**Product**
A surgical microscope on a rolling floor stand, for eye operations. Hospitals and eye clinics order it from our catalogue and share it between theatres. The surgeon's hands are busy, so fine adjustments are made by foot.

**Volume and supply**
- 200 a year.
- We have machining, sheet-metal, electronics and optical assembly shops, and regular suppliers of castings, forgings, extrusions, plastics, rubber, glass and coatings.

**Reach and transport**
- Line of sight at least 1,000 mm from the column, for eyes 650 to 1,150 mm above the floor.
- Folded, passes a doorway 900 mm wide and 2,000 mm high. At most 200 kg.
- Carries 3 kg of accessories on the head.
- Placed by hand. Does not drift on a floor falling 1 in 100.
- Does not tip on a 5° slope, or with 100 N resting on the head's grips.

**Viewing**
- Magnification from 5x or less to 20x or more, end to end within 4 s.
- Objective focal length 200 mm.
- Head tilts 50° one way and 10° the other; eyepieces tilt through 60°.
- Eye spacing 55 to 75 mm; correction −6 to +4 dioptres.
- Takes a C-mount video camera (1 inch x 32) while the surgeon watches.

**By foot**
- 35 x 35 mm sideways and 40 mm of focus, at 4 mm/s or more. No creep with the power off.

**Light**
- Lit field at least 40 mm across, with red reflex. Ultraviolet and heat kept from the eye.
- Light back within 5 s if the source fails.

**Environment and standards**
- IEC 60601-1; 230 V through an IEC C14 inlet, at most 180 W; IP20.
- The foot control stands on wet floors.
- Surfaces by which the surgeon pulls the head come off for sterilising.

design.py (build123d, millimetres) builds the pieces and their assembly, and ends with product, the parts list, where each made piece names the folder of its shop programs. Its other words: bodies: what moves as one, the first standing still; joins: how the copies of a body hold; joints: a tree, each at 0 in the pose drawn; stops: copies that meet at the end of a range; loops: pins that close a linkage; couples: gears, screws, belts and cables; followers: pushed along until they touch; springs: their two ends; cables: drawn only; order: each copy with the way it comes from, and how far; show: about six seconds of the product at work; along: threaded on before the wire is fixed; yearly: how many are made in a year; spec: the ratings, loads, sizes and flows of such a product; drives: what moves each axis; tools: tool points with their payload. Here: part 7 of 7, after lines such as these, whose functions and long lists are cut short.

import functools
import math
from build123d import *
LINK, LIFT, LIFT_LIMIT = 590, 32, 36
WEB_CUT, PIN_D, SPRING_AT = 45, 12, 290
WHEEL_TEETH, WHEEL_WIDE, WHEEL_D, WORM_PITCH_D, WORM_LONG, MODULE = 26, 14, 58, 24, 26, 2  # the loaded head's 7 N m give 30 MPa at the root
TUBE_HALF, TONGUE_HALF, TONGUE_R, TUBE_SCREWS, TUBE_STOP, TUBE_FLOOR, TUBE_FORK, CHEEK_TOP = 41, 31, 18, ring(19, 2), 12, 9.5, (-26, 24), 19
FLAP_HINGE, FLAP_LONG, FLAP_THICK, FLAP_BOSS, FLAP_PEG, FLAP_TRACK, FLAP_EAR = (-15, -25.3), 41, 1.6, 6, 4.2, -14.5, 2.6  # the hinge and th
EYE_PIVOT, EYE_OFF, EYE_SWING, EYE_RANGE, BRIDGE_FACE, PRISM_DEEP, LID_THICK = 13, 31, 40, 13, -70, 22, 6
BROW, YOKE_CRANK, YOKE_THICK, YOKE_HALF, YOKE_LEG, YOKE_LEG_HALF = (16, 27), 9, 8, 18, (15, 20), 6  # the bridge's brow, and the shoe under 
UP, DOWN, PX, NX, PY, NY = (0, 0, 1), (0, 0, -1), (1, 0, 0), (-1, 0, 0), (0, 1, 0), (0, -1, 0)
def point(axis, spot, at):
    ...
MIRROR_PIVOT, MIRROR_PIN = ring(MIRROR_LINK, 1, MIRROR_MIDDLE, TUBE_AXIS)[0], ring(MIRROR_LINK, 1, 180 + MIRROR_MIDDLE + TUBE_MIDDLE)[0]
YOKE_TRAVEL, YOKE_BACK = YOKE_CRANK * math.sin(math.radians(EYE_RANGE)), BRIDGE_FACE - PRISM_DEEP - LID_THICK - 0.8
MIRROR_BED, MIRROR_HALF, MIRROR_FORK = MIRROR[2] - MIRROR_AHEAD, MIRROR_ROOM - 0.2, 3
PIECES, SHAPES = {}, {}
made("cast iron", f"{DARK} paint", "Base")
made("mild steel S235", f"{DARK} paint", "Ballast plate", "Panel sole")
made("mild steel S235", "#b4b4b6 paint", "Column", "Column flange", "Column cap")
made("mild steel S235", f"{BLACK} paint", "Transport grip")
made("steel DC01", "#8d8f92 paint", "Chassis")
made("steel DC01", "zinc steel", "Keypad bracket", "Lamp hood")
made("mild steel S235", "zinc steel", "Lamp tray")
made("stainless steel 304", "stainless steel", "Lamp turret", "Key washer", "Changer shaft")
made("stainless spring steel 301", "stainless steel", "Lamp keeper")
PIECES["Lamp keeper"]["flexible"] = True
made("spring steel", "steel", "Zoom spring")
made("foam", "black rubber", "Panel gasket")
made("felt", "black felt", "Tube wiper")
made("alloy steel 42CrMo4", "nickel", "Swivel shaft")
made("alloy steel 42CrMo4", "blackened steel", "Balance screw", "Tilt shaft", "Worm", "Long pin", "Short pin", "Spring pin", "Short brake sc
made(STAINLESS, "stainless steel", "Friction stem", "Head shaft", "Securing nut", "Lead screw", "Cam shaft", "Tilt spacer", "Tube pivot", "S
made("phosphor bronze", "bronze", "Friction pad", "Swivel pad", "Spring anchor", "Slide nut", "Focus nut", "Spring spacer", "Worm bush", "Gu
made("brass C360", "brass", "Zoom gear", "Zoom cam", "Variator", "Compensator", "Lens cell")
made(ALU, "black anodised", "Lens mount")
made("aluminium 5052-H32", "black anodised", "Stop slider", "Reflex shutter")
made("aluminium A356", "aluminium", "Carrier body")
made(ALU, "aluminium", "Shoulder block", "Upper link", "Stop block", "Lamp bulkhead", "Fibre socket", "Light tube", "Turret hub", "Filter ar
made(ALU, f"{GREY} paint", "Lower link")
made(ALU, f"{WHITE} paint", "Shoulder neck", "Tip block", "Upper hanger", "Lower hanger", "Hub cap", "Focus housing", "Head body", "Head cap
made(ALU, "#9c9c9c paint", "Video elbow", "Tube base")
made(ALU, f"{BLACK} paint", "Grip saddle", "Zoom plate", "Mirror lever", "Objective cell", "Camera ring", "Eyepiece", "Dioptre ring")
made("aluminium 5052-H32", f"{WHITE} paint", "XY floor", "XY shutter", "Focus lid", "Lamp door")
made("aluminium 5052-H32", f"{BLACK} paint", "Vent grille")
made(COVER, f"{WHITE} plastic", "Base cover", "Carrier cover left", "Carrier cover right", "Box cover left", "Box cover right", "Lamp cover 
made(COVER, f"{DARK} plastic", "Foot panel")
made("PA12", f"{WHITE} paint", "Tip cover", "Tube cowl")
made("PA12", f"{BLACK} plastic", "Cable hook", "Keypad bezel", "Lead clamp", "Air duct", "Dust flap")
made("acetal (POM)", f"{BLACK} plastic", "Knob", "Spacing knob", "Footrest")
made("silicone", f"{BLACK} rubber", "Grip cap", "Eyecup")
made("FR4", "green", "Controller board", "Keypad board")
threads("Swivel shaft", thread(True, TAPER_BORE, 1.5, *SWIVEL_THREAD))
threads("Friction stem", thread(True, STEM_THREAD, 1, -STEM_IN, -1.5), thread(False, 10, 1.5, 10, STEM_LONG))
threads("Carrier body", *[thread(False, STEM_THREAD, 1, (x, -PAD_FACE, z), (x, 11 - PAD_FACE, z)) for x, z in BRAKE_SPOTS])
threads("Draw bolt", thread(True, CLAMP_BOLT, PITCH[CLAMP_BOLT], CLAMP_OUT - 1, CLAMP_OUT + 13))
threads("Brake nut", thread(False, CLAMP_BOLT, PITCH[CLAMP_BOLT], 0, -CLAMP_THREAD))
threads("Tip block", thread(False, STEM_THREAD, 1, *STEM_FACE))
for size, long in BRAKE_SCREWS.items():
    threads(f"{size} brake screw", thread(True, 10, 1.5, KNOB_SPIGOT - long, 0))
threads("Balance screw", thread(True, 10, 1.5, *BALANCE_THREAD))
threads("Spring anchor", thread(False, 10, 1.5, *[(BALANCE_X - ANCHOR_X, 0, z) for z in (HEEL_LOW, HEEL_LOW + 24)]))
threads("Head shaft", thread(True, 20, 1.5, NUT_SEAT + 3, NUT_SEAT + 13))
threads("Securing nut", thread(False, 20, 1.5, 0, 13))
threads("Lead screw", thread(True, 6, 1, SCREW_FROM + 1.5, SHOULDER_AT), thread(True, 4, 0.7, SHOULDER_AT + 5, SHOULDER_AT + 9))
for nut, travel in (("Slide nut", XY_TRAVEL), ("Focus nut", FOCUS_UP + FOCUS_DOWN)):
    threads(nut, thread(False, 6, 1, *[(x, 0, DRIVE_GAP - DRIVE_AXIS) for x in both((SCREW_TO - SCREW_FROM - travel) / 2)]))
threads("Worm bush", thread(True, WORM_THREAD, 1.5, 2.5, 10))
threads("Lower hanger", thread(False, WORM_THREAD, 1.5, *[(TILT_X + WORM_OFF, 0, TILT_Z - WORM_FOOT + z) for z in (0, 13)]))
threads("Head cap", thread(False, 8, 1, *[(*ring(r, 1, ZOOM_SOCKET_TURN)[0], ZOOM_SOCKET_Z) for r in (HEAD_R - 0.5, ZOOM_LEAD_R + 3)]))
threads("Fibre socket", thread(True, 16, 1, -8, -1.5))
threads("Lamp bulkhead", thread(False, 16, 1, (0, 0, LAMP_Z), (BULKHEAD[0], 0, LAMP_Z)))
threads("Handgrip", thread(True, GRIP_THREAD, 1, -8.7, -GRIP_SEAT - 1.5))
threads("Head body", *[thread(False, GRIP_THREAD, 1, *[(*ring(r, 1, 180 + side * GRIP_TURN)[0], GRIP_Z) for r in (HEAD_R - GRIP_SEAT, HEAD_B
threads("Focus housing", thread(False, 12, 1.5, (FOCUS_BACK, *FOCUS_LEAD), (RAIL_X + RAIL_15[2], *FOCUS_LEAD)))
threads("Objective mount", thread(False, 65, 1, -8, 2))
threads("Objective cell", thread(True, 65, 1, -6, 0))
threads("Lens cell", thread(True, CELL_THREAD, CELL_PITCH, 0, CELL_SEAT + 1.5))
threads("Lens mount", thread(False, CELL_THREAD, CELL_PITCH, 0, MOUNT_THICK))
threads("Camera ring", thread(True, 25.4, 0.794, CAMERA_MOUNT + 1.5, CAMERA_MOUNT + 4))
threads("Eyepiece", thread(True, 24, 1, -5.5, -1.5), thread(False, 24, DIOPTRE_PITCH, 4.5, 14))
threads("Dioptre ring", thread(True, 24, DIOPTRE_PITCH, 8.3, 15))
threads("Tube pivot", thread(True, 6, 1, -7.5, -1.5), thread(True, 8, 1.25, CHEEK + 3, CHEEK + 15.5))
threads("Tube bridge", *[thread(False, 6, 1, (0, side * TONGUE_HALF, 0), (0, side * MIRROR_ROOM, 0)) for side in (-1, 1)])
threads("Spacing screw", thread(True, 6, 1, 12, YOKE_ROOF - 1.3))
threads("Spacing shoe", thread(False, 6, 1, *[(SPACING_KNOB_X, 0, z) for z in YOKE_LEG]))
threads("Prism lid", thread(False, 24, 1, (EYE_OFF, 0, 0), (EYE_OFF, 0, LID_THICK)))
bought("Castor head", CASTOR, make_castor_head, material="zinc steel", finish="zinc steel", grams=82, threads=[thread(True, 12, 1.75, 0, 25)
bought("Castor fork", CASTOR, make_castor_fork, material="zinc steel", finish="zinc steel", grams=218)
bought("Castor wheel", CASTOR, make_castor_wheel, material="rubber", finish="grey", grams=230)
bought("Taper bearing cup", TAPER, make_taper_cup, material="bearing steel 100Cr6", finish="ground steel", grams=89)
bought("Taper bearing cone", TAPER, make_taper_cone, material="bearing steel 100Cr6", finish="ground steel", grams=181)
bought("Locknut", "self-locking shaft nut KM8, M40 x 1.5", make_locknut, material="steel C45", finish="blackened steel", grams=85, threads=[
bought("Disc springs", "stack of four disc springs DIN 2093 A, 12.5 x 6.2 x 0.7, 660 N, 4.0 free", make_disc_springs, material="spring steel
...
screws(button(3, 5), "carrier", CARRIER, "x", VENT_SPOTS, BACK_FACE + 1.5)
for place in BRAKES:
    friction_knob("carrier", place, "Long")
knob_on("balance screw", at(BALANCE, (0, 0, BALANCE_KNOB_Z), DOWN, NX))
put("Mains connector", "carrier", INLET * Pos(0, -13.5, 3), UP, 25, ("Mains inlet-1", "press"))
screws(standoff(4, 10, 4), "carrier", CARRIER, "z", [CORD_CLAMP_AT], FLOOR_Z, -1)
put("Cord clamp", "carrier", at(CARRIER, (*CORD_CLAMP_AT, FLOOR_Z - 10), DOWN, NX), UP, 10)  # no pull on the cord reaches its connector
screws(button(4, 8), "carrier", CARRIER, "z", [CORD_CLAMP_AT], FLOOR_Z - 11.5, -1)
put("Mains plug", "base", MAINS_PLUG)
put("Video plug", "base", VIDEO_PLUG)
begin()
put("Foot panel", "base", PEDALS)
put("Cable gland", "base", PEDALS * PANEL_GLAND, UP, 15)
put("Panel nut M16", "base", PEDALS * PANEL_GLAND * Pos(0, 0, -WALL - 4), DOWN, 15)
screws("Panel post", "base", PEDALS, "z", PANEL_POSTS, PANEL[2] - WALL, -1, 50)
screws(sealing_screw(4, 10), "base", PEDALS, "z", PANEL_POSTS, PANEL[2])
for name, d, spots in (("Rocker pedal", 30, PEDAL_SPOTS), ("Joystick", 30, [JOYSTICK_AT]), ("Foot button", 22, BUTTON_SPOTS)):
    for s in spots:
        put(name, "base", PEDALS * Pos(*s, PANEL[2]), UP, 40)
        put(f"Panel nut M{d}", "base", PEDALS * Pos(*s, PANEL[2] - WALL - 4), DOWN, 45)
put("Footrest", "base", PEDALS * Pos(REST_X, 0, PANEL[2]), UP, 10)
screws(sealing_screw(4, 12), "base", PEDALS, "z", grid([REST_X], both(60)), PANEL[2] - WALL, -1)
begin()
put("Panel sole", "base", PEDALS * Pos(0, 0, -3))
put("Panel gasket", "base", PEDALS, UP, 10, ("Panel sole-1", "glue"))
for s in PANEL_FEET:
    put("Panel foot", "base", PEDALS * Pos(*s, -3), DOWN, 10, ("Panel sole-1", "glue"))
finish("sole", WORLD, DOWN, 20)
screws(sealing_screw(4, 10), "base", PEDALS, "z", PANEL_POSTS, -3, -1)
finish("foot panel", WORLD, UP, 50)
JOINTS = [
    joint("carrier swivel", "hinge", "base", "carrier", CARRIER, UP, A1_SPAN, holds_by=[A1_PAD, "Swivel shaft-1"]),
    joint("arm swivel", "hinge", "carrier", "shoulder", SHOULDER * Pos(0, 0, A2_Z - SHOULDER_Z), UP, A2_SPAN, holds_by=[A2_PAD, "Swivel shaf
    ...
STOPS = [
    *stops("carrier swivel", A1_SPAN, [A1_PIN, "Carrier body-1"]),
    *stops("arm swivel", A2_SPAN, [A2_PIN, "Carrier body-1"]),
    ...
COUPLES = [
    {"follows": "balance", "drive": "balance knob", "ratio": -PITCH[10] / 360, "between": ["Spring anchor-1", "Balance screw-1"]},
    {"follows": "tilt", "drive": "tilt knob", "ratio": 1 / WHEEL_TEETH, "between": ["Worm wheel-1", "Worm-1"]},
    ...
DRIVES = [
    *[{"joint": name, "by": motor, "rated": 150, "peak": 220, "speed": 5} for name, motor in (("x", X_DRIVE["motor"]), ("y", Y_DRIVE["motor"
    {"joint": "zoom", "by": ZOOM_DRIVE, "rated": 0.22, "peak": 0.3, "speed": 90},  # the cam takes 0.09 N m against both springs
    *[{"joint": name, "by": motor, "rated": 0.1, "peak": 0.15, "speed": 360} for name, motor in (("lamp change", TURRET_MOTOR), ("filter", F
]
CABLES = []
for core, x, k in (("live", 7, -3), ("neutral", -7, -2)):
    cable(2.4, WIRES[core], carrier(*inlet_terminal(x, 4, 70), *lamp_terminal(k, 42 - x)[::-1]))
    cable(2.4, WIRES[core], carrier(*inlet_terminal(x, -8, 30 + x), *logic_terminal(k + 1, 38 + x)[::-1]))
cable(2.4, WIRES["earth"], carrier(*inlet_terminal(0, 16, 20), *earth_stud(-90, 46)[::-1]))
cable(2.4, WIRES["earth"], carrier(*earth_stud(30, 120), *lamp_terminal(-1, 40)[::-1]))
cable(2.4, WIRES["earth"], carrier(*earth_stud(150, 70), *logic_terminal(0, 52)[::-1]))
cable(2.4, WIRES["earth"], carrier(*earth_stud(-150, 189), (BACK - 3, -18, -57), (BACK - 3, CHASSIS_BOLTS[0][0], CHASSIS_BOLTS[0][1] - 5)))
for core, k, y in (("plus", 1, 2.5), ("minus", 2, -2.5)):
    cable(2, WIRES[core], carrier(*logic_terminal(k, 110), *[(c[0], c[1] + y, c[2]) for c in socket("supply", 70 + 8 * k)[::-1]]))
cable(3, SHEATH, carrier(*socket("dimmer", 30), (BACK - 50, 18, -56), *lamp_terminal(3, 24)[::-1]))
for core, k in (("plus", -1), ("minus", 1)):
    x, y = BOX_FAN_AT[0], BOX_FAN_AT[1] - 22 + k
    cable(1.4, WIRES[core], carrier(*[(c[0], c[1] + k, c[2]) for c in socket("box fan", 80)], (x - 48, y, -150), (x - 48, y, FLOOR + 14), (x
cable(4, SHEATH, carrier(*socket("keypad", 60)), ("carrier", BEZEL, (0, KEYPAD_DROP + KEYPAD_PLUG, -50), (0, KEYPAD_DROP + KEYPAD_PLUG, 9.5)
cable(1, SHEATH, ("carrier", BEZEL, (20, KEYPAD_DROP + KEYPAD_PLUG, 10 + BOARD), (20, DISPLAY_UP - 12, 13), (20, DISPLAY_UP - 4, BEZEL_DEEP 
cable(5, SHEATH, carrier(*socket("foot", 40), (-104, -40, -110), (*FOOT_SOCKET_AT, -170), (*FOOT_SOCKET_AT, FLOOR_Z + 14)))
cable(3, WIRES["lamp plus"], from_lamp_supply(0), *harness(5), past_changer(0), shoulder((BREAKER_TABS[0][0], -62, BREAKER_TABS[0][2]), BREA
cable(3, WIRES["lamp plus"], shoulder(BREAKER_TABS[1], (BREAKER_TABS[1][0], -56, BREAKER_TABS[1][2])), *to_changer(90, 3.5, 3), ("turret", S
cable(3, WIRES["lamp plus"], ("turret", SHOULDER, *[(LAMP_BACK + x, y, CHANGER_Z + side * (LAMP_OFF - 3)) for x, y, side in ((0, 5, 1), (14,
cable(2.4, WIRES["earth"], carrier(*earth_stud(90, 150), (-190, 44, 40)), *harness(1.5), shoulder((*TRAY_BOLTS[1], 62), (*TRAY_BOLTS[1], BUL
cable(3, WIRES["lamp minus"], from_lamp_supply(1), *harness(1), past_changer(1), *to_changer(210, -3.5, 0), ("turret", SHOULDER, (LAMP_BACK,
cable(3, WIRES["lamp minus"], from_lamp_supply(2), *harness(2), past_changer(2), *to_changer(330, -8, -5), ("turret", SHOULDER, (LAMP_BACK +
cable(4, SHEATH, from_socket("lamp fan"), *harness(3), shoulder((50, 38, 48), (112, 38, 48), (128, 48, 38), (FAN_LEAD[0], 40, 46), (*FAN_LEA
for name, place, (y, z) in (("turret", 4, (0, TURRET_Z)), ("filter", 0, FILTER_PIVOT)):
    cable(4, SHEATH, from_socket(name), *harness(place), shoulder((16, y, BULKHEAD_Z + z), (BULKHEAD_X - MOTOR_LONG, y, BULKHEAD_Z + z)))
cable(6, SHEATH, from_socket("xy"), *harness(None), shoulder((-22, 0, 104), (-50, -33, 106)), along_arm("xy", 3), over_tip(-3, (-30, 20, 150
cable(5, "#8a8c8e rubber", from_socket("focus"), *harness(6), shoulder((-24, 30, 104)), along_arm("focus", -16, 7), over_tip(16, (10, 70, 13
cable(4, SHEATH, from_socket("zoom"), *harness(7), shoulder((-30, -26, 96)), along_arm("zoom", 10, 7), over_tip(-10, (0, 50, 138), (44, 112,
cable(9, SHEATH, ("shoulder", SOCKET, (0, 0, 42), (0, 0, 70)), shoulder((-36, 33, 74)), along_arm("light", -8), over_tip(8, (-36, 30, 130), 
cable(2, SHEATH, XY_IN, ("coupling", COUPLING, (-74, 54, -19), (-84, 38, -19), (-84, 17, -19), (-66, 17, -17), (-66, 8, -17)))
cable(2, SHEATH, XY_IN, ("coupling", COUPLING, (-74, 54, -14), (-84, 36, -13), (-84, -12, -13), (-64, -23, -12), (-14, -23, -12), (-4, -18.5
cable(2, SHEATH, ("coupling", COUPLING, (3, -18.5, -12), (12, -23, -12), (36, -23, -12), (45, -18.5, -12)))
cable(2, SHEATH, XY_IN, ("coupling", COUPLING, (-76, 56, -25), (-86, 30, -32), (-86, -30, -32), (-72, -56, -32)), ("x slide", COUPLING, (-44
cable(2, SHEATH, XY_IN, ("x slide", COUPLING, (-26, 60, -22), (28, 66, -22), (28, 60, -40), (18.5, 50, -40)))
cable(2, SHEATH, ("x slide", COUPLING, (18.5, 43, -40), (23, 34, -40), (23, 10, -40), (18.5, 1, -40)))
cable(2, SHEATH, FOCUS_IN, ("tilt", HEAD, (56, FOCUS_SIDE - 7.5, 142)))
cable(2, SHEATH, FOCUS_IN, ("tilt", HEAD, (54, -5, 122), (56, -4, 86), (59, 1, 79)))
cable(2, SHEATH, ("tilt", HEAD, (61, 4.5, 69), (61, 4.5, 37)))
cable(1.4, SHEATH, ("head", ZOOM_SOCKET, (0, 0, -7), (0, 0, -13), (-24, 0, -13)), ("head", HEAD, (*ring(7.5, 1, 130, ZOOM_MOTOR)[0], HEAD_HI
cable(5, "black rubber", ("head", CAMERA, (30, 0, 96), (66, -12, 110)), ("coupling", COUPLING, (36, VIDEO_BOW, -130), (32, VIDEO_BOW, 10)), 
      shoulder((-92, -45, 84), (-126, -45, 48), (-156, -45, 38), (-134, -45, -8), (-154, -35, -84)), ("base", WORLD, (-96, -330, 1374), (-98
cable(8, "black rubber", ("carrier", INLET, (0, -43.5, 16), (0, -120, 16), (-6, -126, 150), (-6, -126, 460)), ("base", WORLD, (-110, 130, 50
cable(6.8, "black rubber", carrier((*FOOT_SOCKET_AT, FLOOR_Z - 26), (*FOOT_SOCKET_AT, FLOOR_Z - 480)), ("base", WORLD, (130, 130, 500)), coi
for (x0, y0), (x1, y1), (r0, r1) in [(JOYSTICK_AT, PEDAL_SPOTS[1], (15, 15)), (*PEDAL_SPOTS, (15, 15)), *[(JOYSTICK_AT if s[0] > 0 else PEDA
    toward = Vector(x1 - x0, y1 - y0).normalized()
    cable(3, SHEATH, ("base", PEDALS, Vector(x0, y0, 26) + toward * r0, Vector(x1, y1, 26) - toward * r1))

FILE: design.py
product = {
    "name": "Ophthalmic surgical microscope on a floor stand",
    "yearly": 200,
    "pieces": PIECES,
    "bodies": BODIES,
    "joins": JOINS,
    "joints": JOINTS,
    "stops": STOPS,
    "loops": [
        {"between": ["upper link", "tip"], "at": spot(UPPER, LINK, 0, 0), "axis": PY},
        {"between": ["upper link", "spring rod"], "at": spot(UPPER, SPRING_AT, 0, 0), "axis": PY},
        {"type": "slot", "between": ["mirror", "tube"], "at": spot(TUBE, *point("y", MIRROR_PIN, 1.5 - MIRROR_HALF)), "axis": PY, "along": way(MIRROR_PLACE, PX)},
        {"type": "slot", "between": ["tube", "dust flap"], "at": spot(FLAP, -FLAP_LONG, TONGUE_HALF - FLAP_EAR - 1, 0), "axis": PY, "along": way(TUBE, PX)},
        *[{"type": "slot", "between": ["spacing shoe", name], "at": spot(TUBE, YOKE_BACK - 3, side * (EYE_PIVOT - YOKE_CRANK), 0), "axis": way(TUBE, PX), "along": PY} for name, side in zip(EYES, (-1, 1))],
    ],
    "couples": COUPLES,
    "followers": FOLLOWERS,
    "springs": SPRINGS,
    "drives": DRIVES,
    "tools": [{"on": "Objective cell-1", "at": spot(HEAD, 0, 0, -22), "payload_kg": 3}],  # accessories, which make 16 kg on the arm's tip with coupling, hanger and head
    "cables": CABLES,
    "order": STEPS[0],
    "show": [
        {"move": {"carrier swivel": -25, "arm swivel": 55, "lift": -20}, "seconds": 1.5},
        {"move": {"lift": -46, "head swivel": 40, "tube tilt": 40}, "seconds": 1.5},
        {"light": True, "seconds": 0.3},
        {"move": {"x": 18, "y": -18, "tilt knob": -15 * WHEEL_TEETH}, "seconds": 1},
        {"move": {"x": 0, "y": 0, "focus": -28, "zoom": 140, "tilt knob": 0}, "seconds": 1},
        {"move": {"carrier swivel": 0, "arm swivel": 0, "lift": 0, "head swivel": 0, "tube tilt": 0, "focus": 0, "zoom": 0}, "seconds": 1.5},
    ],
    "spec": {"grams": 150000, "volts": 230, "watts": 180, "ip": 20},
}
